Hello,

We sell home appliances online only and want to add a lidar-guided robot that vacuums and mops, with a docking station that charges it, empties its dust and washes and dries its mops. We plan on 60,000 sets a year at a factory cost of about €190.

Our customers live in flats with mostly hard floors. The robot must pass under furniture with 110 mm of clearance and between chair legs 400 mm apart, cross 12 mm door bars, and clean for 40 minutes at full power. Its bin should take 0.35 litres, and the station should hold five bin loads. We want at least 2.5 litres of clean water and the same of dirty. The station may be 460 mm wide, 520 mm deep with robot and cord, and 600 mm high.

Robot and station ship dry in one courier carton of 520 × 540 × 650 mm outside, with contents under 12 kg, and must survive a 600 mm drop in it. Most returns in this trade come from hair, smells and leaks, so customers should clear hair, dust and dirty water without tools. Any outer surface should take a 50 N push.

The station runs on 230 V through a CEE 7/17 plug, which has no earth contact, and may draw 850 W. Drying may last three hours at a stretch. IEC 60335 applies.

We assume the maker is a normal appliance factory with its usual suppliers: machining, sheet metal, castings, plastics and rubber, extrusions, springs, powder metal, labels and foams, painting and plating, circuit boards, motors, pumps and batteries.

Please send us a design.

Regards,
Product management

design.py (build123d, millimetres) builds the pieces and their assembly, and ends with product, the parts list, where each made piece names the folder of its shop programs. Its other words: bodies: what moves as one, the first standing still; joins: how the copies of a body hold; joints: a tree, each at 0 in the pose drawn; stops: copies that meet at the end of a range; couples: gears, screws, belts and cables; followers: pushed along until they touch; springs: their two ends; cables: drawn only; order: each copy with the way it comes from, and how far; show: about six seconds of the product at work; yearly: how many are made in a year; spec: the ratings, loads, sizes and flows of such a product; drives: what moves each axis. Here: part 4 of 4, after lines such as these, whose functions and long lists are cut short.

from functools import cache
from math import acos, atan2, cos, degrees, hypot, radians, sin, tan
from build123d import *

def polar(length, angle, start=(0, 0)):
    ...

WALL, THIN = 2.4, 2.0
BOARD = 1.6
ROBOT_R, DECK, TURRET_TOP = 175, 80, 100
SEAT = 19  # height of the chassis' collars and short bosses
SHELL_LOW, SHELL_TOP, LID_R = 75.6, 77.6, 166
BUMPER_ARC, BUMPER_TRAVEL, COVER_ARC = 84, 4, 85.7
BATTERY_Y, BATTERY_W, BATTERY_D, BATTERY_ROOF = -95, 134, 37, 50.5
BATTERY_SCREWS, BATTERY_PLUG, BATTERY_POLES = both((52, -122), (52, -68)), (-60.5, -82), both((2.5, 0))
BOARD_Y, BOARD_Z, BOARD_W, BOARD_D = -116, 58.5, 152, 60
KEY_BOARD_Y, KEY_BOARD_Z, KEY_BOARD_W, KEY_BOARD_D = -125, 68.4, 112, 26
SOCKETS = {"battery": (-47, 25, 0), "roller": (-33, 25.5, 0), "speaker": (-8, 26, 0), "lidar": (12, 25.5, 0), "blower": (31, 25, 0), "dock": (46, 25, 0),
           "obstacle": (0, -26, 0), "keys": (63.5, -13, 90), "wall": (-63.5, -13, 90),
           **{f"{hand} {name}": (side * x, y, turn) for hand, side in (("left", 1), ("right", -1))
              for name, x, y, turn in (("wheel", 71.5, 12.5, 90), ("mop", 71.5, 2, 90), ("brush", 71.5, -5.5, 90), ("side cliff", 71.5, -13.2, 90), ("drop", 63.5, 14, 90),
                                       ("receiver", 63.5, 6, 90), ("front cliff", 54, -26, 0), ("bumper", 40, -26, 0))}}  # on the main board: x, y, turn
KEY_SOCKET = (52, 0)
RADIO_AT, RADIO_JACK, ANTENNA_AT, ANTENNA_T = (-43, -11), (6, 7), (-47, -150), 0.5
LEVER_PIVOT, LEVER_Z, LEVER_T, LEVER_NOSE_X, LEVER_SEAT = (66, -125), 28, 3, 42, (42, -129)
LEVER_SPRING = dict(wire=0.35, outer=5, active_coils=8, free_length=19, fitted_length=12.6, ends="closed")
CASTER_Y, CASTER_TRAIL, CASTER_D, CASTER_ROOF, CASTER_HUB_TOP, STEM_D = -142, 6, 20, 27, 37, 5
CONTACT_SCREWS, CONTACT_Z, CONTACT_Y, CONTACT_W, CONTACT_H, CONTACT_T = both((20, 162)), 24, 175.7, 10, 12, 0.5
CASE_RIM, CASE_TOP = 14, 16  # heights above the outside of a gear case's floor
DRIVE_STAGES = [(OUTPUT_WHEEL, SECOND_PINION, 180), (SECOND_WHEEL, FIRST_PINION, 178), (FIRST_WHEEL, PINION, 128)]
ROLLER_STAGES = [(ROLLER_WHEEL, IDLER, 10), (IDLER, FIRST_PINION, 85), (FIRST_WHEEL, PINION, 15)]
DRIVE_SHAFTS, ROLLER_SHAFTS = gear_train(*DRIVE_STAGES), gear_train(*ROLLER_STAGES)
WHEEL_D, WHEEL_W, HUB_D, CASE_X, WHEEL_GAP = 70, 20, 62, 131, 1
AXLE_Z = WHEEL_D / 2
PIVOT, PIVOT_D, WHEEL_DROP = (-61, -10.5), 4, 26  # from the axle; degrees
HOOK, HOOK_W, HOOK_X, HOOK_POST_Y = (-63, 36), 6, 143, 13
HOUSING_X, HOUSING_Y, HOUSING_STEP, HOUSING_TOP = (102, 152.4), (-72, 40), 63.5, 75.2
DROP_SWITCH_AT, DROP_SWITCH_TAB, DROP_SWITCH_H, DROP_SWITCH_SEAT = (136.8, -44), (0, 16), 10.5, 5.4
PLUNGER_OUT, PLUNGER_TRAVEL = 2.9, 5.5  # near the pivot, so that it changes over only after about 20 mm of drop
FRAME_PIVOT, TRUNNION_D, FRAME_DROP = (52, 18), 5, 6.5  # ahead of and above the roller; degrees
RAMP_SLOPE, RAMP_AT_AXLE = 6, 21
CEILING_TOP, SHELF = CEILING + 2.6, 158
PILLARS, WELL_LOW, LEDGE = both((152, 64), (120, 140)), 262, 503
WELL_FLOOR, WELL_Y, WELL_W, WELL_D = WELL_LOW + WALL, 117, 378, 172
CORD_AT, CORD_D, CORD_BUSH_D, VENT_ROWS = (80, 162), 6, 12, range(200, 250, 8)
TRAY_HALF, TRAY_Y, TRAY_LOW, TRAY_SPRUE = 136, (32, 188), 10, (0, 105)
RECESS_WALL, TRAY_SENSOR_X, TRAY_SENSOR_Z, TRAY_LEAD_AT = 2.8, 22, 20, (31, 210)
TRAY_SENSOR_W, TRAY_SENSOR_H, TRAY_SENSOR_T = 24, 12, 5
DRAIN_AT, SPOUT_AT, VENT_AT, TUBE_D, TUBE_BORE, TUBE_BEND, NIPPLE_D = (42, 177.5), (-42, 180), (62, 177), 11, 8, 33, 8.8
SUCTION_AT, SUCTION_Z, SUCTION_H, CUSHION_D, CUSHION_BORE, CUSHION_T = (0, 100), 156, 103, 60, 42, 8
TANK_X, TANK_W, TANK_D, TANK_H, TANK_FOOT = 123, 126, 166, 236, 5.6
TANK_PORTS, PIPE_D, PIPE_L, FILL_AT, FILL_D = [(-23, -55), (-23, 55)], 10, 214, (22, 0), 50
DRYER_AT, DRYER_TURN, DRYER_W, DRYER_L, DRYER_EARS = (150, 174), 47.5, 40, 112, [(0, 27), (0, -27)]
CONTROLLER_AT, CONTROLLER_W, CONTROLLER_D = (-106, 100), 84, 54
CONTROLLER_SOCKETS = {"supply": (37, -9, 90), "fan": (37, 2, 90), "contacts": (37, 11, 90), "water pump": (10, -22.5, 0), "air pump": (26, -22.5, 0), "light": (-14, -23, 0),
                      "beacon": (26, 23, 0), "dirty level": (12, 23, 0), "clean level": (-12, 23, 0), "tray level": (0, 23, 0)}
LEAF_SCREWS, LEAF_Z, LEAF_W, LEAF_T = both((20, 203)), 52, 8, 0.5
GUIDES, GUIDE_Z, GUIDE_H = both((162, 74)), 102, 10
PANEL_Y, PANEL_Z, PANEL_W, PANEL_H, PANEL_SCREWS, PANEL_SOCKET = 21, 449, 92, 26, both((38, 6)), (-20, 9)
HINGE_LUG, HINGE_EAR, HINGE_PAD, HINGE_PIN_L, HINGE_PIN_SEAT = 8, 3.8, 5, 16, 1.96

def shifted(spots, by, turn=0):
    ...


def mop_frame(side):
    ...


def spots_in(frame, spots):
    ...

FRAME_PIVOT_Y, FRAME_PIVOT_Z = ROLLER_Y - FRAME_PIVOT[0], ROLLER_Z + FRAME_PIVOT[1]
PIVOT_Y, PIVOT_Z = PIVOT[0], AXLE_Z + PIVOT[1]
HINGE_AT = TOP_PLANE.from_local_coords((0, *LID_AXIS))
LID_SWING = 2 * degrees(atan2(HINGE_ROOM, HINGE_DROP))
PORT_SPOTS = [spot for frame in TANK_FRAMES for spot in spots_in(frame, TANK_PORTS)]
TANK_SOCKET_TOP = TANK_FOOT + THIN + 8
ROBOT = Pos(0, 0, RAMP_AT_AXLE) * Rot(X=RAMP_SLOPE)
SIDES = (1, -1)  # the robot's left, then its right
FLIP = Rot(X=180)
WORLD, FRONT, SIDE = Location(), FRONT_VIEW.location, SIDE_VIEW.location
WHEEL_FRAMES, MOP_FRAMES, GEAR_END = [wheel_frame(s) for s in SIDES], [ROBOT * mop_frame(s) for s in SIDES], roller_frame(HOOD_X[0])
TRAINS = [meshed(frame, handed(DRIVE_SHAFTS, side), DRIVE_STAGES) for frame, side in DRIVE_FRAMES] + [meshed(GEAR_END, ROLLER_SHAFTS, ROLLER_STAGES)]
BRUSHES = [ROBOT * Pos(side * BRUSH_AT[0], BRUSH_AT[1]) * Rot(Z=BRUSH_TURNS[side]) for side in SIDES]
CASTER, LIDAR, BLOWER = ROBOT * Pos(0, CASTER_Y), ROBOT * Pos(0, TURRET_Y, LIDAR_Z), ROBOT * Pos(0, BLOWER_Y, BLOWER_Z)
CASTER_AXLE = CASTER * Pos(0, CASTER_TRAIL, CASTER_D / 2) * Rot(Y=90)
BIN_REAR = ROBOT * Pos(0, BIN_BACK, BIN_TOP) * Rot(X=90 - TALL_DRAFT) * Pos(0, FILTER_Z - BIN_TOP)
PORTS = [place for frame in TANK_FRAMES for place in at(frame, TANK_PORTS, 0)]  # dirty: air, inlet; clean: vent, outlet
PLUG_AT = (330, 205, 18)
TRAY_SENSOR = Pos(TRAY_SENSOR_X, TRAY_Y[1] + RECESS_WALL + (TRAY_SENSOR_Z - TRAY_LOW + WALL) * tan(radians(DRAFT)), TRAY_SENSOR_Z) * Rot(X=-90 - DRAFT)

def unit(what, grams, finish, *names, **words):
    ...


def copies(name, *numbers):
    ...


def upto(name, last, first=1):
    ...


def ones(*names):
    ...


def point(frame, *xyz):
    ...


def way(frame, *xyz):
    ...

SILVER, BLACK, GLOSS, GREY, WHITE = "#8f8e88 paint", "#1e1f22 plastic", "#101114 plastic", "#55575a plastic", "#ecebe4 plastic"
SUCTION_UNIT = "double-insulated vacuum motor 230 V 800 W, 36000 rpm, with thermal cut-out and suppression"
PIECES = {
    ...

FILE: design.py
    **unit("diaphragm air pump 20 V 5 W, with a vacuum relief valve at 0.07 bar", 85, GREY, "Air pump"),
    **unit("diaphragm water pump 20 V 4 W", 85, WHITE, "Water pump"),
    **unit("infrared homing beacon 5 V, five emitters, 38 kHz", 12, BLACK, "Homing beacon"),
    **unit("insulated PTC air heater 230 V 60 W in a flanged frame, with thermostat and thermal fuse", 40, "aluminium", "Heater"),
    **unit("fan 40 x 15 with two mounting lugs, 20 V 2 W", 25, BLACK, "Dryer fan"),
    **unit(SUCTION_UNIT, 700, "zinc steel", "Suction motor"), **unit(SUCTION_UNIT, 80, "aluminium", "Suction impeller"),
    **unit("flexible suction hose 34 x 30", 60, GREY, "Dust hose", material="TPE"),
    **{name: {"bought": f"silicone hose 11 x 8, {length} long", "material": "silicone", "finish": "#dfe3e0 rubber"}
       for name, length in (("Air hose", 75), ("Drain hose", 265), ("Water hose", 75), ("Spout hose", 300), ("Vent hose", 300))},
    **unit("dust bag 3 L with card collar", 25, WHITE, "Dust bag", material="fabric"),
    **unit("silicone check valve for a 10 mm bore, opens at 0.05 bar", 1.2, "grey rubber", "Tank valve", material="silicone"),
    **unit("ring float with magnet 26 x 22", 7, WHITE, "Float", material="PP"),
    **unit("magnetoresistive level sensor 5 V, switching at 0.7 mT", 1, BLACK, "Level sensor"),
    **unit("capacitive level sensor 5 V, potted, senses water through 8 mm of plastic", 3, BLACK, "Tray sensor"),
    **unit("cord grommet with bend relief, for a 12 mm hole", 2, "black rubber", "Cord grommet", material="TPE"),
    **unit("mains plug CEE 7/17 250 V 16 A", 35, BLACK, "Mains plug"),
}

BODIES, JOINTS, COUPLES, DRIVES, JOINS, STOPS, SPRINGS, FOLLOWERS = {"station": ones("Station base")}, [], [], [], [], [], [], []


def hinge(name, on, frame, members, **words):
    """A body that turns about the z axis of a frame."""
    BODIES[name] = members
    JOINTS.append({"name": name, "type": "hinge", "on": on, "moves": name, "at": point(frame), "axis": way(frame), **words})


def drive(joint, by, rated, peak, rpm):
    DRIVES.append({"joint": joint, "by": by, "rated": rated, "peak": peak, "speed": 6 * rpm})


def geared(name, on, train, stages, shafts):
    """The output's hinge, and one hinge and mesh for each shaft back to the motor; each shaft's gear comes first."""
    names = [name, f"{name} second shaft", f"{name} first shaft", f"{name} rotor"]
    for k, (place, members) in enumerate(zip(train, shafts)):
        hinge(names[k], on, place * Pos(0, 0, CASE_RIM / 2), members)
        if k:
            gear, mate, _ = stages[k - 1]
            COUPLES.append({"follows": names[k], "drive": names[k - 1], "ratio": -gear[1] / mate[1], "between": [members[0], shafts[k - 1][0]]})


def join(how, first, *others):
    JOINS.extend([other, first, how] for other in others)


def put(names, frame=WORLD, toward=(0, 0, 1), travel=40, **words):
    return {"put": names, "from": way(frame, *toward), "travel": travel, **words}


def group(name, *steps):
    return {"group": name, "steps": [{"put": steps[0]}, *steps[1:]]}


UP, DOWN, AHEAD, BEHIND = (0, 0, 1), (0, 0, -1), (0, -1, 0), (0, 1, 0)

# The robot only stands on the ramp and drives where its two wheels take it. This joint is its straight way out, levelling about its nose
NOSE, TRAVEL = point(ROBOT, 0, -ROBOT_R, 0), 400
BODIES["robot"] = [
    *ones("Chassis", "Battery", "Battery plug", "Battery cover", "Speaker", "Obstacle sensor", "Rear cover", "Left wheel housing", "Right wheel housing", "Left brush gearmotor", "Right brush gearmotor",
          "Dust bin", "Bin lid", "Filter", "Bin gasket", "Suction duct", "Blower seat", "Blower", "Exhaust duct", "Main board", "Upper shell", "Turret cap", "Turret ring", "Lidar",
          "Antenna", "Key mat", "Key board", "Wall sensor", "Top lid", "Yellow strip"),
    *(copy for name in ("Bumper switch", "Sensor screw", "Lever screw", "Lever spring", "Charging contact", "Contact screw", "Mop gearcase", "Mop gear cover", "Mop motor", "Pivot pin",
                        "Suspension spring", "Wheel drop switch", "Switch screw", "Key board screw", "Dock receiver") for copy in upto(name, 2)),
    *(copy for name in ("Battery screw", "Cliff sensor", "Bumper screw", "Rear cover screw", "Brush motor screw", "Duct screw", "Main board screw", "Turret screw", "Lidar screw", "Lid magnet")
      for copy in upto(name, 4)),
    *upto("Housing screw", 8), *upto("Upper shell screw", 8), *upto("Mop drive screw", 6), *upto("Blower screw", 3), *upto("Receiver screw", 3),
    *upto("Bush", 4, 3), *upto("Gear pin", 8, 5), *upto("Gearbox screw", 16, 9), *upto("Motor screw", 8, 5)]
JOINTS.append({"name": "travel", "type": "turn-slide", "on": "station", "moves": "robot", "at": NOSE, "axis": [0, -1, round(-NOSE[2] / TRAVEL, 4)], "about": [1, 0, 0],
               "range": {"slide": [0, TRAVEL], "turn": [-RAMP_SLOPE, 0]}, "after": {"travel.slide": TRAVEL}, "loose": True})

BODIES["bumper"] = ones("Bumper", "Rubbing strip", "Window bezel", "Front window", "Side window")
JOINTS.append({"name": "bumper", "type": "slide", "on": "robot", "moves": "bumper", "at": point(ROBOT, 0, -ROBOT_R, SEAT), "axis": way(ROBOT, *BEHIND), "range": [0, BUMPER_TRAVEL]})
STOPS += [{"joint": "bumper", "at": end, "between": ones("Bumper", "Chassis")} for end in (0, BUMPER_TRAVEL)]
hinge("caster", "robot", CASTER * Pos(0, 0, CASTER_ROOF), ones("Caster fork", "Caster stem", "Caster ring", "Caster axle"))
hinge("caster wheel", "caster", CASTER_AXLE, ones("Caster wheel"))
hinge("lidar", "robot", LIDAR * Pos(0, 0, 6), ones("Lidar head"))
drive("lidar", ones("Lidar", "Lidar head"), 0.003, 0.01, 360)
hinge("blower", "robot", BLOWER * Pos(0, 0, 30), ones("Blower impeller"))
drive("blower", ones("Blower", "Blower impeller"), 0.013, 0.03, 20000)

FRAME_AXIS = ROBOT * Pos(0, FRAME_PIVOT_Y, FRAME_PIVOT_Z) * Rot(Y=-90)
hinge("roller frame", "robot", FRAME_AXIS, [*ones("Roller hood", "Roller gearcase", "Roller gear cover", "Roller end plate", "Roller bearing", "Roller guard", "Scraper", "Roller bellows", "Roller motor"),
                                            *upto("Hood screw", 4), *upto("Gear pin", 10, 9), *upto("Gearbox screw", 19, 17), *upto("Motor screw", 10, 9)],
      range=[0, FRAME_DROP], holds_by="load", after={"travel.slide": TRAVEL})
STOPS += [{"joint": "roller frame", "at": 0, "between": ones("Roller end plate", "Upper shell")}, {"joint": "roller frame", "at": FRAME_DROP, "between": ones("Roller end plate", "Chassis")}]
geared("roller", "roller frame", TRAINS[4], ROLLER_STAGES,
       [ones("Roller gear", "Roller tube", "Roller sleeve", "Roller drive plug", "Roller idle plug"), ones("Idler gear"), ["First gear-5"], ["Pinion-5", "Roller motor shaft-1"]])
drive("roller", ones("Roller motor", "Roller motor shaft"), 0.065, 0.3, 1250)


def gearbox_steps(k, frame, case, cover, motor, on_cover):
    """Drive k of the four that share their gears."""
    motor_steps = [put([f"{motor[0]}-{motor[1]}", f"{motor[0]} shaft-{motor[1]}"], frame, UP if on_cover else DOWN),
                   put(upto("Motor screw", 2 * k, 2 * k - 1), frame, DOWN if on_cover else UP), put([f"Pinion-{k}"], frame, DOWN if on_cover else UP)]
    join("press", case, f"Bush-{k}", *upto("Gear pin", 2 * k, 2 * k - 1))
    join("press", f"Output shaft-{k}", f"Output gear-{k}")
    join("glue", f"{motor[0]} shaft-{motor[1]}", f"Pinion-{k}")
    return [[case], put([f"Bush-{k}", *upto("Gear pin", 2 * k, 2 * k - 1)], frame), *([] if on_cover else motor_steps),
            group(f"output {k}", [f"Output shaft-{k}"], put([f"Output gear-{k}"], frame)), put([f"@output {k}"], frame), put([f"First gear-{k}"], frame), put([f"Second gear-{k}"], frame),
            *([group(f"motor {k}", [cover], *motor_steps), put([f"@motor {k}"], frame)] if on_cover else [put([cover], frame)]), put(upto("Gearbox screw", 4 * k, 4 * k - 3), frame)]


MODULES = []

for k, (side, hand) in enumerate(zip(SIDES, ("left", "right")), 1):
    Hand, frame, m = hand.title(), WHEEL_FRAMES[k - 1], k + 2
    case, cover, housing, lever = ones(f"{Hand} wheel gearcase", f"{Hand} wheel gear cover", f"{Hand} wheel housing", f"{Hand} bumper lever")
    shafts = lambda n, motor, *output: [[f"Output gear-{n}", f"Output shaft-{n}", *output], [f"Second gear-{n}"], [f"First gear-{n}"], [f"Pinion-{n}", f"{motor} shaft-{k}"]]

    suspension = f"{hand} suspension"
    hinge(suspension, "robot", ROBOT * Pos(side * CASE_X, PIVOT_Y, PIVOT_Z) * Rot(Y=-90),
          [case, cover, f"Wheel motor-{k}", f"Bush-{k}", *upto("Gear pin", 2 * k, 2 * k - 1), *upto("Motor screw", 2 * k, 2 * k - 1), *upto("Gearbox screw", 4 * k, 4 * k - 3)],
          range=[0, WHEEL_DROP], holds_by="load", after={"travel.slide": TRAVEL}, lifted=True)
    STOPS += [{"joint": suspension, "at": end, "between": [case, housing]} for end in (0, WHEEL_DROP)]
    SPRINGS.append({"copy": f"Suspension spring-{k}", "from": [suspension, point(ROBOT, side * HOOK_X, HOOK[0] + HOOK_W / 2, AXLE_Z + HOOK[1])],
                    "to": ["robot", point(ROBOT, side * HOOK_X, HOOK_POST_Y - 2, AXLE_Z + HOOK[1])]})
    BODIES[f"{hand} plunger"] = [f"Switch plunger-{k}"]
    JOINTS.append({"name": f"{hand} plunger", "type": "slide", "on": "robot", "moves": f"{hand} plunger", "at": point(ROBOT, side * DROP_SWITCH_AT[0], DROP_SWITCH_AT[1], HOUSING_STEP), "axis": way(ROBOT, *DOWN),
                   "range": [0, PLUNGER_TRAVEL]})
    FOLLOWERS.append({"joint": f"{hand} plunger", "between": [f"Switch plunger-{k}", case], "toward": 1})
    geared(f"{hand} wheel", suspension, TRAINS[k - 1], DRIVE_STAGES, shafts(k, "Wheel motor", f"Wheel hub-{k}", f"Tyre-{k}"))
    drive(f"{hand} wheel", [f"Wheel motor-{k}", f"Wheel motor shaft-{k}"], 0.25, 0.8, 82)
    join("press", f"Output shaft-{k}", f"Wheel hub-{k}")
    join("overmould", f"Wheel hub-{k}", f"Tyre-{k}")
    join("press", housing, f"Pivot pin-{k}")
    MODULES.append(group(f"{hand} wheel module", *gearbox_steps(k, frame, case, cover, ("Wheel motor", k), False),
                         group(f"{hand} tyre", [f"Wheel hub-{k}"], put([f"Tyre-{k}"], frame, DOWN)), put([f"@{hand} tyre"], frame, DOWN),
                         put([housing], ROBOT, UP, 70), put([f"Pivot pin-{k}"], frame, UP, 55), put([f"Wheel drop switch-{k}", f"Switch plunger-{k}"], ROBOT), put([f"Switch screw-{k}"], ROBOT),
                         put([f"Suspension spring-{k}"], ROBOT)))

    geared(f"{hand} mop", "robot", TRAINS[m - 1], DRIVE_STAGES, shafts(m, "Mop motor", f"Mop coupler-{k}", f"Mop disc-{k}", f"Hook tape-{k}", f"Mop cloth-{k}", f"Mop magnet-{k}"))
    drive(f"{hand} mop", [f"Mop motor-{k}", f"Mop motor shaft-{k}"], 0.2, 0.9, 160)
    join("press", f"Output shaft-{m}", f"Mop coupler-{k}")
    join("magnet", f"Output shaft-{m}", f"Mop magnet-{k}")
    join("glue", f"Mop disc-{k}", f"Mop magnet-{k}", f"Hook tape-{k}")
    join("glue", f"Hook tape-{k}", f"Mop cloth-{k}")  # hook and loop, peeled off for washing
    MODULES += [group(f"{hand} mop drive", *gearbox_steps(m, MOP_FRAMES[k - 1], f"Mop gearcase-{k}", f"Mop gear cover-{k}", ("Mop motor", k), True), put([f"Mop coupler-{k}"], ROBOT, DOWN)),
                group(f"{hand} mop pad", [f"Mop disc-{k}"], put([f"Mop magnet-{k}"], ROBOT), put([f"Hook tape-{k}"], ROBOT, DOWN), put([f"Mop cloth-{k}"], ROBOT, DOWN))]

    tufts = upto("Bristle tuft", 3 * k, 3 * k - 2)
    hinge(f"{hand} brush", "robot", BRUSHES[k - 1] * Pos(0, 0, SEAT), [f"{Hand} brush spindle-1", f"Side brush hub-{k}", f"Side brush ring-{k}", *tufts])
    drive(f"{hand} brush", ones(f"{Hand} brush gearmotor", f"{Hand} brush spindle"), 0.05, 0.15, 160)
    join("glue", f"Side brush hub-{k}", *tufts)
    join("snap", f"{Hand} brush spindle-1", f"Side brush hub-{k}", f"Side brush ring-{k}")
    MODULES.append(group(f"{hand} side brush", [f"Side brush hub-{k}"], put(tufts, ROBOT, DOWN)))

    pivot = ROBOT * Pos(side * LEVER_PIVOT[0], LEVER_PIVOT[1], LEVER_Z + LEVER_T / 2) * (FLIP if side > 0 else Rot())
    hinge(f"{hand} lever", "robot", pivot, [lever], range=[0, 7])
    FOLLOWERS.append({"joint": f"{hand} lever", "between": [lever, "Bumper-1"], "toward": -1})
    spring_seat = ROBOT * Pos(side * LEVER_SEAT[0], LEVER_SEAT[1], LEVER_Z + LEVER_T / 2)
    SPRINGS.append({"copy": f"Lever spring-{k}", "from": [f"{hand} lever", point(spring_seat)], "to": ["robot", point(spring_seat, 0, LEVER_SPRING["fitted_length"], 0)]})

    hinge(f"{hand} guide roller", "station", Pos(*GUIDES[k - 1], GUIDE_Z + GUIDE_H / 2), [f"Guide roller-{k}"])
    tank, rise = ("dirty", "clean")[k - 1], TANK_H - TANK_SOCKET_TOP - 22
    BODIES[f"{tank} float"] = [f"Float-{k}"]
    JOINTS.append({"name": f"{tank} float", "type": "slide", "on": "station", "moves": f"{tank} float", "at": point(PORTS[k], 0, 0, TANK_SOCKET_TOP), "axis": [0, 0, 1], "range": [0, rise], "holds_by": "load"})
    STOPS += [{"joint": f"{tank} float", "at": 0, "between": [f"Float-{k}", f"Water tank-{k}"]}, {"joint": f"{tank} float", "at": rise, "between": [f"Float-{k}", f"Tank lid-{k}"]}]
    pipes, valves = (upto("Standpipe", 2), []) if k == 1 else (["Standpipe-3"], ones("Tank valve"))
    join("press", f"Water tank-{k}", *valves, *upto("Tank port", 2 * k, 2 * k - 1))
    join("weld", f"Water tank-{k}", f"Tank lid-{k}", *pipes)
    join("weld", f"Tank lid-{k}", f"Tank grip-{k}")
    join("press", f"Tank lid-{k}", f"Tank cap-{k}")
    MODULES.append(group(f"{tank} tank", [f"Water tank-{k}"], put(pipes + valves, travel=240), put([f"Float-{k}"], travel=240), put([f"Tank lid-{k}"]), put([f"Tank grip-{k}", f"Tank cap-{k}"])))

hinge("suction", "station", Pos(*SUCTION_AT, SUCTION_Z + SUCTION_H / 2), ones("Suction impeller"))
drive("suction", ones("Suction motor", "Suction impeller"), 0.12, 0.3, 36000)
hinge("lid", "station", Pos(HINGE_AT) * Rot(Y=-90), ones("Station lid"), range=[0, round(LID_SWING, 1)], holds_by="hand")
STOPS += [{"joint": "lid", "at": end, "between": ones("Station lid", "Tank well")} for end in (0, round(LID_SWING, 1))]

join("weld", "Station base-1", "Dust channel cover-1")  # all welds are ultrasonic or hot-plate
join("glue", "Station base-1", "Tray sensor-1", *copies("Foot", 1, 2, 4, 5))
join("glue", "Ramp-1", *copies("Foot", 3, 6))
join("rests", "Station base-1", "Wash tray-1")
join("rests", "Wash tray-1", "Strainer-1")
join("press", "Station base-1", "Dust hose-1")
join("press", "Air hose-1", "Air pump-1", "Tank port-1")
join("press", "Drain hose-1", "Strainer-1", "Tank port-2")
join("press", "Water hose-1", "Water pump-1", "Tank port-4")
join("press", "Spout hose-1", "Water pump-1")
join("press", "Vent hose-1", "Air pump-1")  # takes the dirty tank's damp air back to the tray
join("glue", "Suction motor-1", *upto("Motor cushion", 2))
join("glue", "Front shell-1", "Light guide-1")
join("press", "Back shell-1", "Cord grommet-1")
join("press", "Tank well-1", *upto("Tank port", 4))
join("glue", "Tank well-1", *upto("Level sensor", 2))
join("press", "Bag box-1", "Dust bag-1", "Dust hose-1")
join("rests", "Bag box-1", "Bag gasket-1")
join("glue", "Bag lid-1", "Bag gasket-1")
join("press", "Hinge bar-1", *upto("Hinge pin", 2))
join("press", "Caster fork-1", "Caster stem-1", "Caster axle-1")
join("snap", "Caster stem-1", "Caster ring-1")
join("glue", "Chassis-1", *upto("Cliff sensor", 4), *upto("Bumper switch", 2), *ones("Speaker", "Battery plug"))  # hot melt, which peels off for a repair
join("glue", "Bumper-1", *ones("Rubbing strip", "Window bezel", "Side window"))
join("glue", "Window bezel-1", "Front window-1")
join("press", "Roller gearcase-1", *upto("Gear pin", 10, 9))
join("glue", "Roller motor shaft-1", "Pinion-5")
join("press", "Roller tube-1", "Roller sleeve-1")
join("glue", "Roller tube-1", *ones("Roller drive plug", "Roller idle plug"))
join("snap", "Roller hood-1", "Roller guard-1")
join("glue", "Roller guard-1", "Scraper-1")
join("glue", "Roller hood-1", "Roller bellows-1")
join("rests", "Chassis-1", "Dust bin-1")
join("weld", "Dust bin-1", "Bin lid-1")
join("press", "Dust bin-1", "Filter-1")
join("glue", "Suction duct-1", "Bin gasket-1", "Blower seat-1")
join("press", "Blower-1", "Exhaust duct-1")
join("glue", "Upper shell-1", *ones("Turret ring", "Antenna"))
join("glue", "Top lid-1", "Yellow strip-1", *upto("Lid magnet", 4))
JOINS += [[f"Lid magnet-{k}", f"Upper shell screw-{n}", "magnet"] for k, n in zip((1, 2, 3, 4), (1, 2, 5, 6))]

on_robot = lambda names, toward=UP, travel=70: put(names, ROBOT, toward, travel)
ROBOT_STEPS = group(
    "robot", ones("Chassis"),
    on_robot([*upto("Cliff sensor", 4), *upto("Bumper switch", 2), *ones("Speaker", "Battery plug"), *upto("Charging contact", 2)]), on_robot(upto("Contact screw", 2)),
    group("caster", ones("Caster fork"), on_robot(ones("Caster stem"), DOWN), on_robot(ones("Caster wheel"), DOWN), on_robot(ones("Caster axle"), (1, 0, 0))),
    on_robot(["@caster"], DOWN), on_robot(ones("Caster ring")),
    on_robot(ones("Rear cover"), BEHIND, 25), on_robot(upto("Rear cover screw", 4)),
    group("bumper", ones("Bumper"), on_robot(ones("Rubbing strip", "Window bezel"), AHEAD), on_robot(ones("Front window"), AHEAD), on_robot(ones("Side window"), (-1, 0, 0))),
    on_robot(["@bumper"]), on_robot(upto("Bumper screw", 4)),
    on_robot(ones("Left bumper lever", "Right bumper lever")), on_robot(upto("Lever screw", 2)), on_robot(upto("Lever spring", 2)),
    on_robot(ones("Obstacle sensor")), on_robot(upto("Sensor screw", 2)),
    on_robot(ones("Left brush gearmotor", "Left brush spindle")), on_robot(ones("Right brush gearmotor", "Right brush spindle")), on_robot(upto("Brush motor screw", 4)),
    on_robot(["@left wheel module"], UP, 85), on_robot(["@right wheel module"], UP, 85), on_robot(upto("Housing screw", 8)),
    group("roller module", ones("Roller hood"), put(ones("Roller gearcase"), GEAR_END), put(upto("Hood screw", 2), GEAR_END),
          put(ones("Roller motor", "Roller motor shaft"), GEAR_END, DOWN, 14), put(upto("Motor screw", 10, 9), GEAR_END), put(["Pinion-5"], GEAR_END), put(upto("Gear pin", 10, 9), GEAR_END),
          put(["First gear-5"], GEAR_END), put(ones("Idler gear"), GEAR_END), put(ones("Roller gear"), GEAR_END), put(ones("Roller gear cover"), GEAR_END), put(upto("Gearbox screw", 19, 17), GEAR_END),
          group("roller", ones("Roller tube"), put(ones("Roller sleeve"), GEAR_END, UP, 170), put(ones("Roller drive plug"), GEAR_END), put(ones("Roller idle plug"), GEAR_END, DOWN)),
          put(["@roller"], GEAR_END, DOWN, 175), put(ones("Roller bearing"), GEAR_END, DOWN), put(ones("Roller end plate"), GEAR_END, DOWN), put(upto("Hood screw", 4, 3), GEAR_END, DOWN),
          group("guard", ones("Roller guard"), on_robot(ones("Scraper"))), on_robot(["@guard"], DOWN), on_robot(ones("Roller bellows"), BEHIND)),
    on_robot(["@roller module"], UP, 80),
    group("duct", ones("Suction duct"), on_robot(ones("Bin gasket"), AHEAD), on_robot(ones("Blower seat"))), on_robot(["@duct"]), on_robot(upto("Duct screw", 4)),
    on_robot(["@left mop drive"], UP, 80), on_robot(["@right mop drive"], UP, 80), on_robot(upto("Mop drive screw", 6)),
    group("blower", ones("Blower", "Blower impeller"), on_robot(ones("Exhaust duct"), BEHIND)), on_robot(["@blower"]), on_robot(upto("Blower screw", 3)),
    on_robot(ones("Main board")), on_robot(upto("Main board screw", 4)),
    group("top", ones("Upper shell"), on_robot(ones("Turret ring")), on_robot(ones("Turret cap")), on_robot(upto("Turret screw", 4), DOWN),
          on_robot(ones("Lidar", "Lidar head"), DOWN), on_robot(upto("Lidar screw", 4), DOWN), on_robot(ones("Antenna", "Key mat"), DOWN), on_robot(ones("Key board"), DOWN),
          on_robot(upto("Key board screw", 2), DOWN), on_robot(["Wall sensor-1", *upto("Dock receiver", 2)], DOWN), on_robot(upto("Receiver screw", 3), DOWN)),
    on_robot(["@top"]), on_robot(upto("Upper shell screw", 8)),
    on_robot(ones("Battery"), DOWN), on_robot(ones("Battery cover"), DOWN), on_robot(upto("Battery screw", 4), DOWN),
    on_robot(["@left side brush"], DOWN), on_robot(["@right side brush"], DOWN), on_robot(upto("Side brush ring", 2), DOWN),
    on_robot(["@left mop pad"], DOWN), on_robot(["@right mop pad"], DOWN),
    group("bin", ones("Dust bin"), on_robot(ones("Bin lid")), put(ones("Filter"), BIN_REAR, DOWN, 20)), on_robot(["@bin"], UP, 80),
    group("top lid", ones("Top lid"), on_robot(upto("Lid magnet", 4), DOWN), on_robot(ones("Yellow strip"))), on_robot(["@top lid"]))

ORDER = [
    {"put": ones("Station base")}, put(ones("Dust channel cover"), toward=DOWN), put(ones("Tray sensor"), toward=DOWN), put(ones("Ramp")), put(upto("Ramp screw", 4), toward=DOWN), put(upto("Foot", 6), toward=DOWN),
    put(ones("Wash tray")), put(ones("Strainer")), put(upto("Charging contact leaf", 2)), put(upto("Leaf screw", 2)),
    group("liner", ones("Bay liner"), put(upto("Guide roller", 2), toward=DOWN), put(upto("Guide screw", 2), toward=DOWN)), put(["@liner"], travel=80), put(upto("Liner screw", 4), travel=120),
    group("front", ones("Front shell"), put(ones("Light guide"), toward=BEHIND), put(ones("Light board"), toward=BEHIND), put(upto("Light board screw", 2), toward=BEHIND)),
    put(["@front"], toward=AHEAD, travel=300), put(upto("Front shell screw", 4), toward=BEHIND, travel=15),
    put(ones("Power supply", "Air pump", "Water pump", "Homing beacon", "Station board"), travel=360), put([*upto("Shelf screw", 8), *upto("Station board screw", 4)]),
    put(ones("Dryer duct"), travel=130), put(ones("Heater"), travel=80), put(ones("Dryer fan")), put(upto("Dryer screw", 2)),
    put(ones("Air hose", "Water hose")), put(ones("Vent hose", "Spout hose"), travel=240), put(ones("Drain hose"), travel=240),
    group("suction", ones("Suction motor", "Suction impeller"), put(["Motor cushion-1"], toward=DOWN), put(["Motor cushion-2"])), put(["@suction"], travel=360), put(ones("Dust hose"), travel=130),
    group("back", ones("Back shell"), put(ones("Cord grommet"), toward=BEHIND)), put(["@back"], toward=BEHIND, travel=120), put(upto("Back shell screw", 4), toward=BEHIND),
    put(ones("Cord clamp")), put(upto("Clamp screw", 2)),
    group("well", ones("Tank well"), put(upto("Tank port", 4), travel=280), put(upto("Level sensor", 2), toward=BEHIND, travel=10), put(ones("Bag box"), travel=280), put(upto("Bag box screw", 4), toward=DOWN)),
    put(["@well"], travel=300), put(upto("Well screw", 4)),
    *MODULES, put(["@dirty tank"], travel=280), put(["@clean tank"], travel=280), put(ones("Dust bag"), travel=280),
    group("bag lid", ones("Bag lid"), put(ones("Bag gasket"), toward=DOWN)), put(["@bag lid"]),
    put(ones("Hinge bar")), put(upto("Hinge screw", 4)), put(ones("Station lid")),
    *({"put": [f"Hinge pin-{k}"], "path": [[-side * (HINGE_PIN_L + 2), 0, 0], [0, 4, 0], [0, 0, 30]]} for k, side in enumerate(SIDES, 1)),
    put(ones("Mains plug")), ROBOT_STEPS, put(["@robot"], ROBOT, (0, -1, 0.03), 400),
]

PAIR = ("red rubber", "black rubber")
PLUG_PINS = {"battery": (2.5, 5), "blower": (2.5, 4), "dock": (2.5, 2), "supply": (2.5, 4), "contacts": (2.5, 2), "lidar": (2, 4), "wheel": (2, 5), "keys": (1.25, 6),
             **dict.fromkeys(("roller", "mop", "brush", "fan", "pump"), (2, 2)), **dict.fromkeys(("speaker", "drop", "light"), (1.25, 2)),
             **dict.fromkeys(("obstacle", "wall", "cliff"), (1.25, 4)), **dict.fromkeys(("receiver", "bumper", "beacon", "level"), (1.25, 3))}  # pitch, number


def cable(d, corners, frame=WORLD, body="station", last=None, finishes=("black rubber",), row=(0, 0, 1), pitch=0):
    """Straight runs between corners, joined by bends of three diameters' radius or more.

    last: the body of its far end. With two finishes it is a pair of leads, together d wide, which start side by side along row and end a pitch apart.
    """
    stops = [(frame * Pos(corner)).position for corner in corners]
    ways = [(b - a).normalized() for a, b in zip(stops, stops[1:])]
    across = Vector(way(frame, *row))
    through = [(stops[0], ways[0], across)]
    for corner, before, after in zip(stops[1:], ways, ways[1:]):
        bend = before.get_angle(after)
        reach = max(3.2 * d * tan(radians(bend) / 2), d)
        if (corner - before * reach - through[-1][0]).dot(before) > 3:
            through.append((corner - before * reach, before, across))
        across = across.rotate(Axis((0, 0, 0), before.cross(after)), bend)
        through.append((corner + after * reach, after, across))
    if (stops[-1] - through[-1][0]).dot(ways[-1]) < 3:
        through.pop()
    through.append((stops[-1], ways[-1], across))
    core, between = d / len(finishes), len(through) - 2
    owners, spreads = [body] * (between + 1) + [last or body], [pitch, *[core] * between, pitch]
    return [{"d": core, "finish": finish, "through": [[owner, [round(v, 2) for v in p + aside * spread * (k - (len(finishes) - 1) / 2)], [round(v, 3) for v in w]]
                                                      for owner, spread, (p, w, aside) in zip(owners, spreads, through)]} for k, finish in enumerate(finishes)]


def plugged(socket, place, board, low, top, d, corners, pin=None, **words):
    """Up from a socket to a height, and on: a pair from its first two pins, or a single lead from one pin."""
    (pitch, number), turn = PLUG_PINS[socket.split()[-1]], place[2]
    x, y = polar(pitch * ((pin or 1.5) - (number + 1) / 2), turn, shifted([place[:2]], board)[0])
    return cable(d, [(x, y, low), (x, y, top), *corners], finishes=[PAIR[pin > number / 2]] if pin else PAIR, row=(*polar(1, turn), 0), pitch=pitch, **words)


def lead(socket, d, top, *corners, side=1, **words):
    """From the main board; side -1 mirrors the corners to the robot's right."""
    return plugged(socket, SOCKETS[socket], (0, BOARD_Y), BOARD_Z + BOARD, top, d, [(side * x, y, z) for x, y, z in corners], frame=ROBOT, body="robot", **words)


def wire(socket, d, top, *corners, **words):
    """From the station board."""
    return plugged(socket, CONTROLLER_SOCKETS[socket], CONTROLLER_AT, SHELF + BOARD, top, d, corners, **words)


# Robot rails
#   14.4 V, 6 A: battery, through the main board's 8 A fuse. Charged at 1.2 A from the two contacts, through the board's chopper
#   3.3 V, 2 A: step-down converter, fed by battery or contacts; the dock switches it on, the controller holds it on and can let go
#   5 V, 2 A: step-down converter, on only while the 3.3 V are
# Robot loads, each on the cable from the main board's socket of the same name
#   wheel motors, 0.9 A stall: DRV8871 bridges, which also brake them; their Hall encoders: timer inputs
#   roller (3.5 A stall), mop (1.6 A) and brush motors (0.4 A): AO3400A low-side switches, with shunts on roller and mops
#   blower, 2.5 A: its own driver, with speed demand and feedback; lidar and obstacle sensor: 5 V and a serial line each
#   cliff and wall sensors: 3.3 V, analogue inputs; bumper and drop switches, dock receivers, keys: digital inputs; speaker: PAM8302A
#   antenna: its own coaxial lead to the radio module
#   There is no stop button: any key, a dropped wheel or a cliff turns all switches and bridges off
# Station rails
#   230 V, 4 A: cord into the fused power supply, whose two relays switch suction motor and heater
#   20 V, 2.5 A: power supply to the station board; 5 V, 2 A: its converter
# Station loads, each on the cable from the station board's socket of the same name
#   pumps, fan, light and relay coils: AO3400A switches; contacts: FDS9435A switch; beacon and level sensors: 5 V
#   the tray sensor stops the water pump before the tray runs over
# Each run is drawn as its two supply leads; the signal cores, as many as its plug has further pins, lie with them
LEAD_Z = 72  # most leads run just under the deck
JACK_AT = shifted(shifted([RADIO_JACK], RADIO_AT), (0, BOARD_Y))[0]
HARNESS = [
    *(lead("battery", 1.8, top, (*pole, top), (*pole, BATTERY_ROOF - 1), pin=pin) for pole, top, pin in zip(shifted(BATTERY_POLES, BATTERY_PLUG), (73, 70), (4, 2))),
    lead("roller", 2, 70, (-42, -80, 66), (-40, -66, 52), (-38, -55, 44), (-51, -55, 44), last="roller frame"),
    lead("speaker", 1.5, 68, (-8, -80, 64), (-8, -70, 56), (0, -62, 40), (0, -62, 17.4)),
    lead("lidar", 2, 70, (9, -80.6, 70)),
    lead("blower", 2.5, LEAD_Z, (70, -80, LEAD_Z), (76, -20, 68), (84, 16, 66), (84, 66, 66), (48, 104, 68), (17, 120, 68)),
    lead("obstacle", 1.5, 67, (0, -158, 67), (0, -158, 62)),
    lead("keys", 1.8, KEY_BOARD_Z + BOARD + 1.5, (56, -126, KEY_BOARD_Z + BOARD + 1.5), (KEY_SOCKET[0], KEY_BOARD_Y, KEY_BOARD_Z + BOARD + 0.5)),
    lead("wall", 1.5, 73.5, (-100, -122, 73.5), (-158, -66, 64), (-160.6, -43, 63)),
    cable(1.1, [(*JACK_AT, BOARD_Z + BOARD + 2), (*JACK_AT, 66), (-38, -130, 66), (ANTENNA_AT[0], -138, 66), (*ANTENNA_AT, 67), (*ANTENNA_AT, SHELL_LOW - ANTENNA_T)], ROBOT, "robot"),
]
for side, hand in zip(SIDES, ("left", "right")):
    mop_terminal = polar(11, -120, spots_in(mop_frame(1), DRIVE_SHAFTS[3:])[0])
    HARNESS += [
        lead(f"{hand} wheel", 2.5, 69, (88, -92, 69), (90, -40, 67), (107, -40, 67), (107, -10, 67), (107, -10, 46), (107, -30, 46), (109.4, -41, 46), side=side, last=f"{hand} suspension"),
        lead(f"{hand} mop", 2, LEAD_Z + 1, (80, -100, LEAD_Z + 1), (99, -80, LEAD_Z + 1), (99, 52, LEAD_Z + 1), (*mop_terminal, LEAD_Z + 1), (*mop_terminal, 67), side=side),
        lead(f"{hand} brush", 1.5, 67, (94, -121.5, 67), (96, -96, 64), (96, -92, 54), side=side),
        lead(f"{hand} side cliff", 1.5, 67, (110, -122, 64), (126, -84, 50), (126, -84, 20.4), side=side),
        lead(f"{hand} drop", 1.5, 70, (100, -88, 70), (DROP_SWITCH_AT[0], -78, 68), (DROP_SWITCH_AT[0], DROP_SWITCH_AT[1] - 5, 68), side=side),
        lead(f"{hand} receiver", 1.5, 71, (76, -100, 66), (96, -80, 64), (97.5, 52, 64), (84, 110, 64), (47, 146, 63), (47, 155.5, 63), side=side),
        lead(f"{hand} front cliff", 1.5, 67, (67, -148, 67), (67, -139, 36), (67, -139, 20.4), side=side),
        lead(f"{hand} bumper", 1.5, 67, (38, -153, 67), (36, -153, 42), (32, -150.5, 34), (32, -150.5, 24.4), side=side),
        lead("dock", 1.8, 70 + side, *([(70, -70, 64)] if side > 0 else [(-45, -76.5, 69), (-44, -68, 57), (40, -68, 60), (70, -56, 64)]), (94, -20, 61), (96.5, 50, 58), (74, 84, 54), (56, 128, 50), (52, 154, 40), (24, 167, 34),
             (24, 167, CONTACT_Z + CONTACT_T), side=side, pin=2 if side > 0 else 1),
    ]
HARNESS += [
    cable(CORD_D, [(CORD_AT[0], 123, CORD_AT[1]), (CORD_AT[0], 262, CORD_AT[1]), (110, 262, 80), (190, 246, 4), (250, 214, 4), (290, PLUG_AT[1], PLUG_AT[2]), PLUG_AT]),
    cable(4, [(67, 100, 166.5), (38, 100, 166.5)]),
    cable(3, [(136, 123, 166), (136, 135, 166), (*polar(-34, DRYER_TURN, DRYER_AT), 157.6), (*polar(-17, DRYER_TURN, DRYER_AT), 157.6)], finishes=("brown rubber", "blue rubber"), row=(1, 0, 0), pitch=4),
    wire("supply", 3, 180, (-44, 52, 180), (44, 52, 180), (52, 86, 180), (67, 86, 180)),
    wire("fan", 1.5, 174, (-44, 140, 180), (70, 140, 186), (112, 150, 196), (136, 159, 172)),
    wire("water pump", 2, 194, (-80, 54, 196), (-76, 54, 184.2)),
    wire("air pump", 2, 190, (-44, 44, 190), (76, 44, 196), (76, 54, 184)),
    wire("light", 1.8, 200, (-134, 40, 230), (-90, 24, 250), (-52, 22, 300), (-52, 17.6, 420), (-52, 17.6, 470), (PANEL_SOCKET[0], 17.6, 470), (PANEL_SOCKET[0], PANEL_Y - BOARD - 0.5, PANEL_Z + PANEL_SOCKET[1])),
    wire("beacon", 1.8, 178, (-70, 196, 178), (-8, 203, 176), (-8, 203, SHELF + WALL)),
    wire("dirty level", 1.5, 176, (-84, 206, 176), (PORT_SPOTS[1][0], 212, 230), (PORT_SPOTS[1][0], 209, 420), (PORT_SPOTS[1][0], 207, LEDGE - 44)),
    wire("clean level", 1.5, 174, (-102, 134, 174), (-104, 206, 174), (PORT_SPOTS[2][0], 206, 250), (PORT_SPOTS[2][0], 205.2, WELL_FLOOR + 20)),
    wire("tray level", 1.5, 181, (-76, 134, 181), (-66, TRAY_LEAD_AT[1], 169), (*TRAY_LEAD_AT, 169), (*TRAY_LEAD_AT, TRAY_SENSOR_Z), point(TRAY_SENSOR, 0, 0, TRAY_SENSOR_T)),
    *(wire("contacts", 2, 172 + side, (-58, 152, 164 + side), *([(-30, 154, 162), (22, 160, 162)] if side > 0 else [(-58, 196, 163)]), (side * 30, 208, 164), (side * 30, 208, 76),
           (side * 22.5, 206, 62), (side * 22.5, 206, LEAF_Z + LEAF_T), pin=2 if side > 0 else 1) for side in SIDES),
]
CABLES = [core for run in HARNESS for core in run]

ROLL = round(degrees(TRAVEL / AXLE_Z))
working = lambda turns, rolled: {"lidar": 720 * turns, "left brush": -360 * turns, "right brush": 360 * turns, "left mop": 240 * turns, "right mop": -240 * turns,
                                 "roller": -540 * turns, "blower": 900 * turns, "left wheel": rolled, "right wheel": -rolled, "caster wheel": 3.5 * rolled}

product = {
    "name": "Lidar robot vacuum and mop with docking station",
    "yearly": 60000,
    "pieces": PIECES, "bodies": BODIES, "joins": JOINS, "joints": JOINTS, "couples": COUPLES, "followers": FOLLOWERS, "stops": STOPS, "springs": SPRINGS,
    "drives": DRIVES, "cables": CABLES, "order": ORDER,
    "show": [
        {"move": {"lid": 95, "suction": 900, **working(1, 0)}, "seconds": 1.2},
        {"move": {"lid": 70, "travel.slide": TRAVEL / 8, **working(1.25, ROLL / 8)}, "seconds": 0.35, "steady": True},
        {"move": {"lid": 0, "travel.slide": TRAVEL / 2, "travel.turn": -RAMP_SLOPE / 2, **working(2, ROLL / 2)}, "seconds": 1, "steady": True},
        {"move": {"travel.slide": TRAVEL, "travel.turn": -RAMP_SLOPE, **working(3, ROLL)}, "seconds": 1.3, "steady": True},
        {"move": {"bumper": BUMPER_TRAVEL, **working(4, ROLL)}, "seconds": 0.8, "steady": True},
        {"move": {"bumper": 0, "travel.slide": TRAVEL / 2, "travel.turn": -RAMP_SLOPE / 2, **working(5, ROLL / 2)}, "seconds": 1.2, "steady": True},
        {"move": {"travel.slide": TRAVEL / 8, "travel.turn": 0, **working(5.75, ROLL / 8)}, "seconds": 0.9, "steady": True},
        {"move": {"travel.slide": 0, **working(6, 0)}, "seconds": 0.3, "steady": True},
    ],
    # It draws 850 W while it empties the bin, and 110 W while it dries and charges
    "spec": {"grams": 10400, "volts": 230, "watts": 850, "run_hours": 3, "hot": {"Heater-1": 110},
             "flows": [{"of": "water", "bar": 0.3, "in": point(PORTS[3], 0, 0, TANK_SOCKET_TOP), "out": [*SPOUT_AT, 50], "bore": 4},
                       {"of": "water", "bar": 0.07, "in": [*DRAIN_AT, TRAY_LOW + THIN + 6], "out": point(PORTS[1], 0, 0, PIPE_L), "bore": 5}]},
}
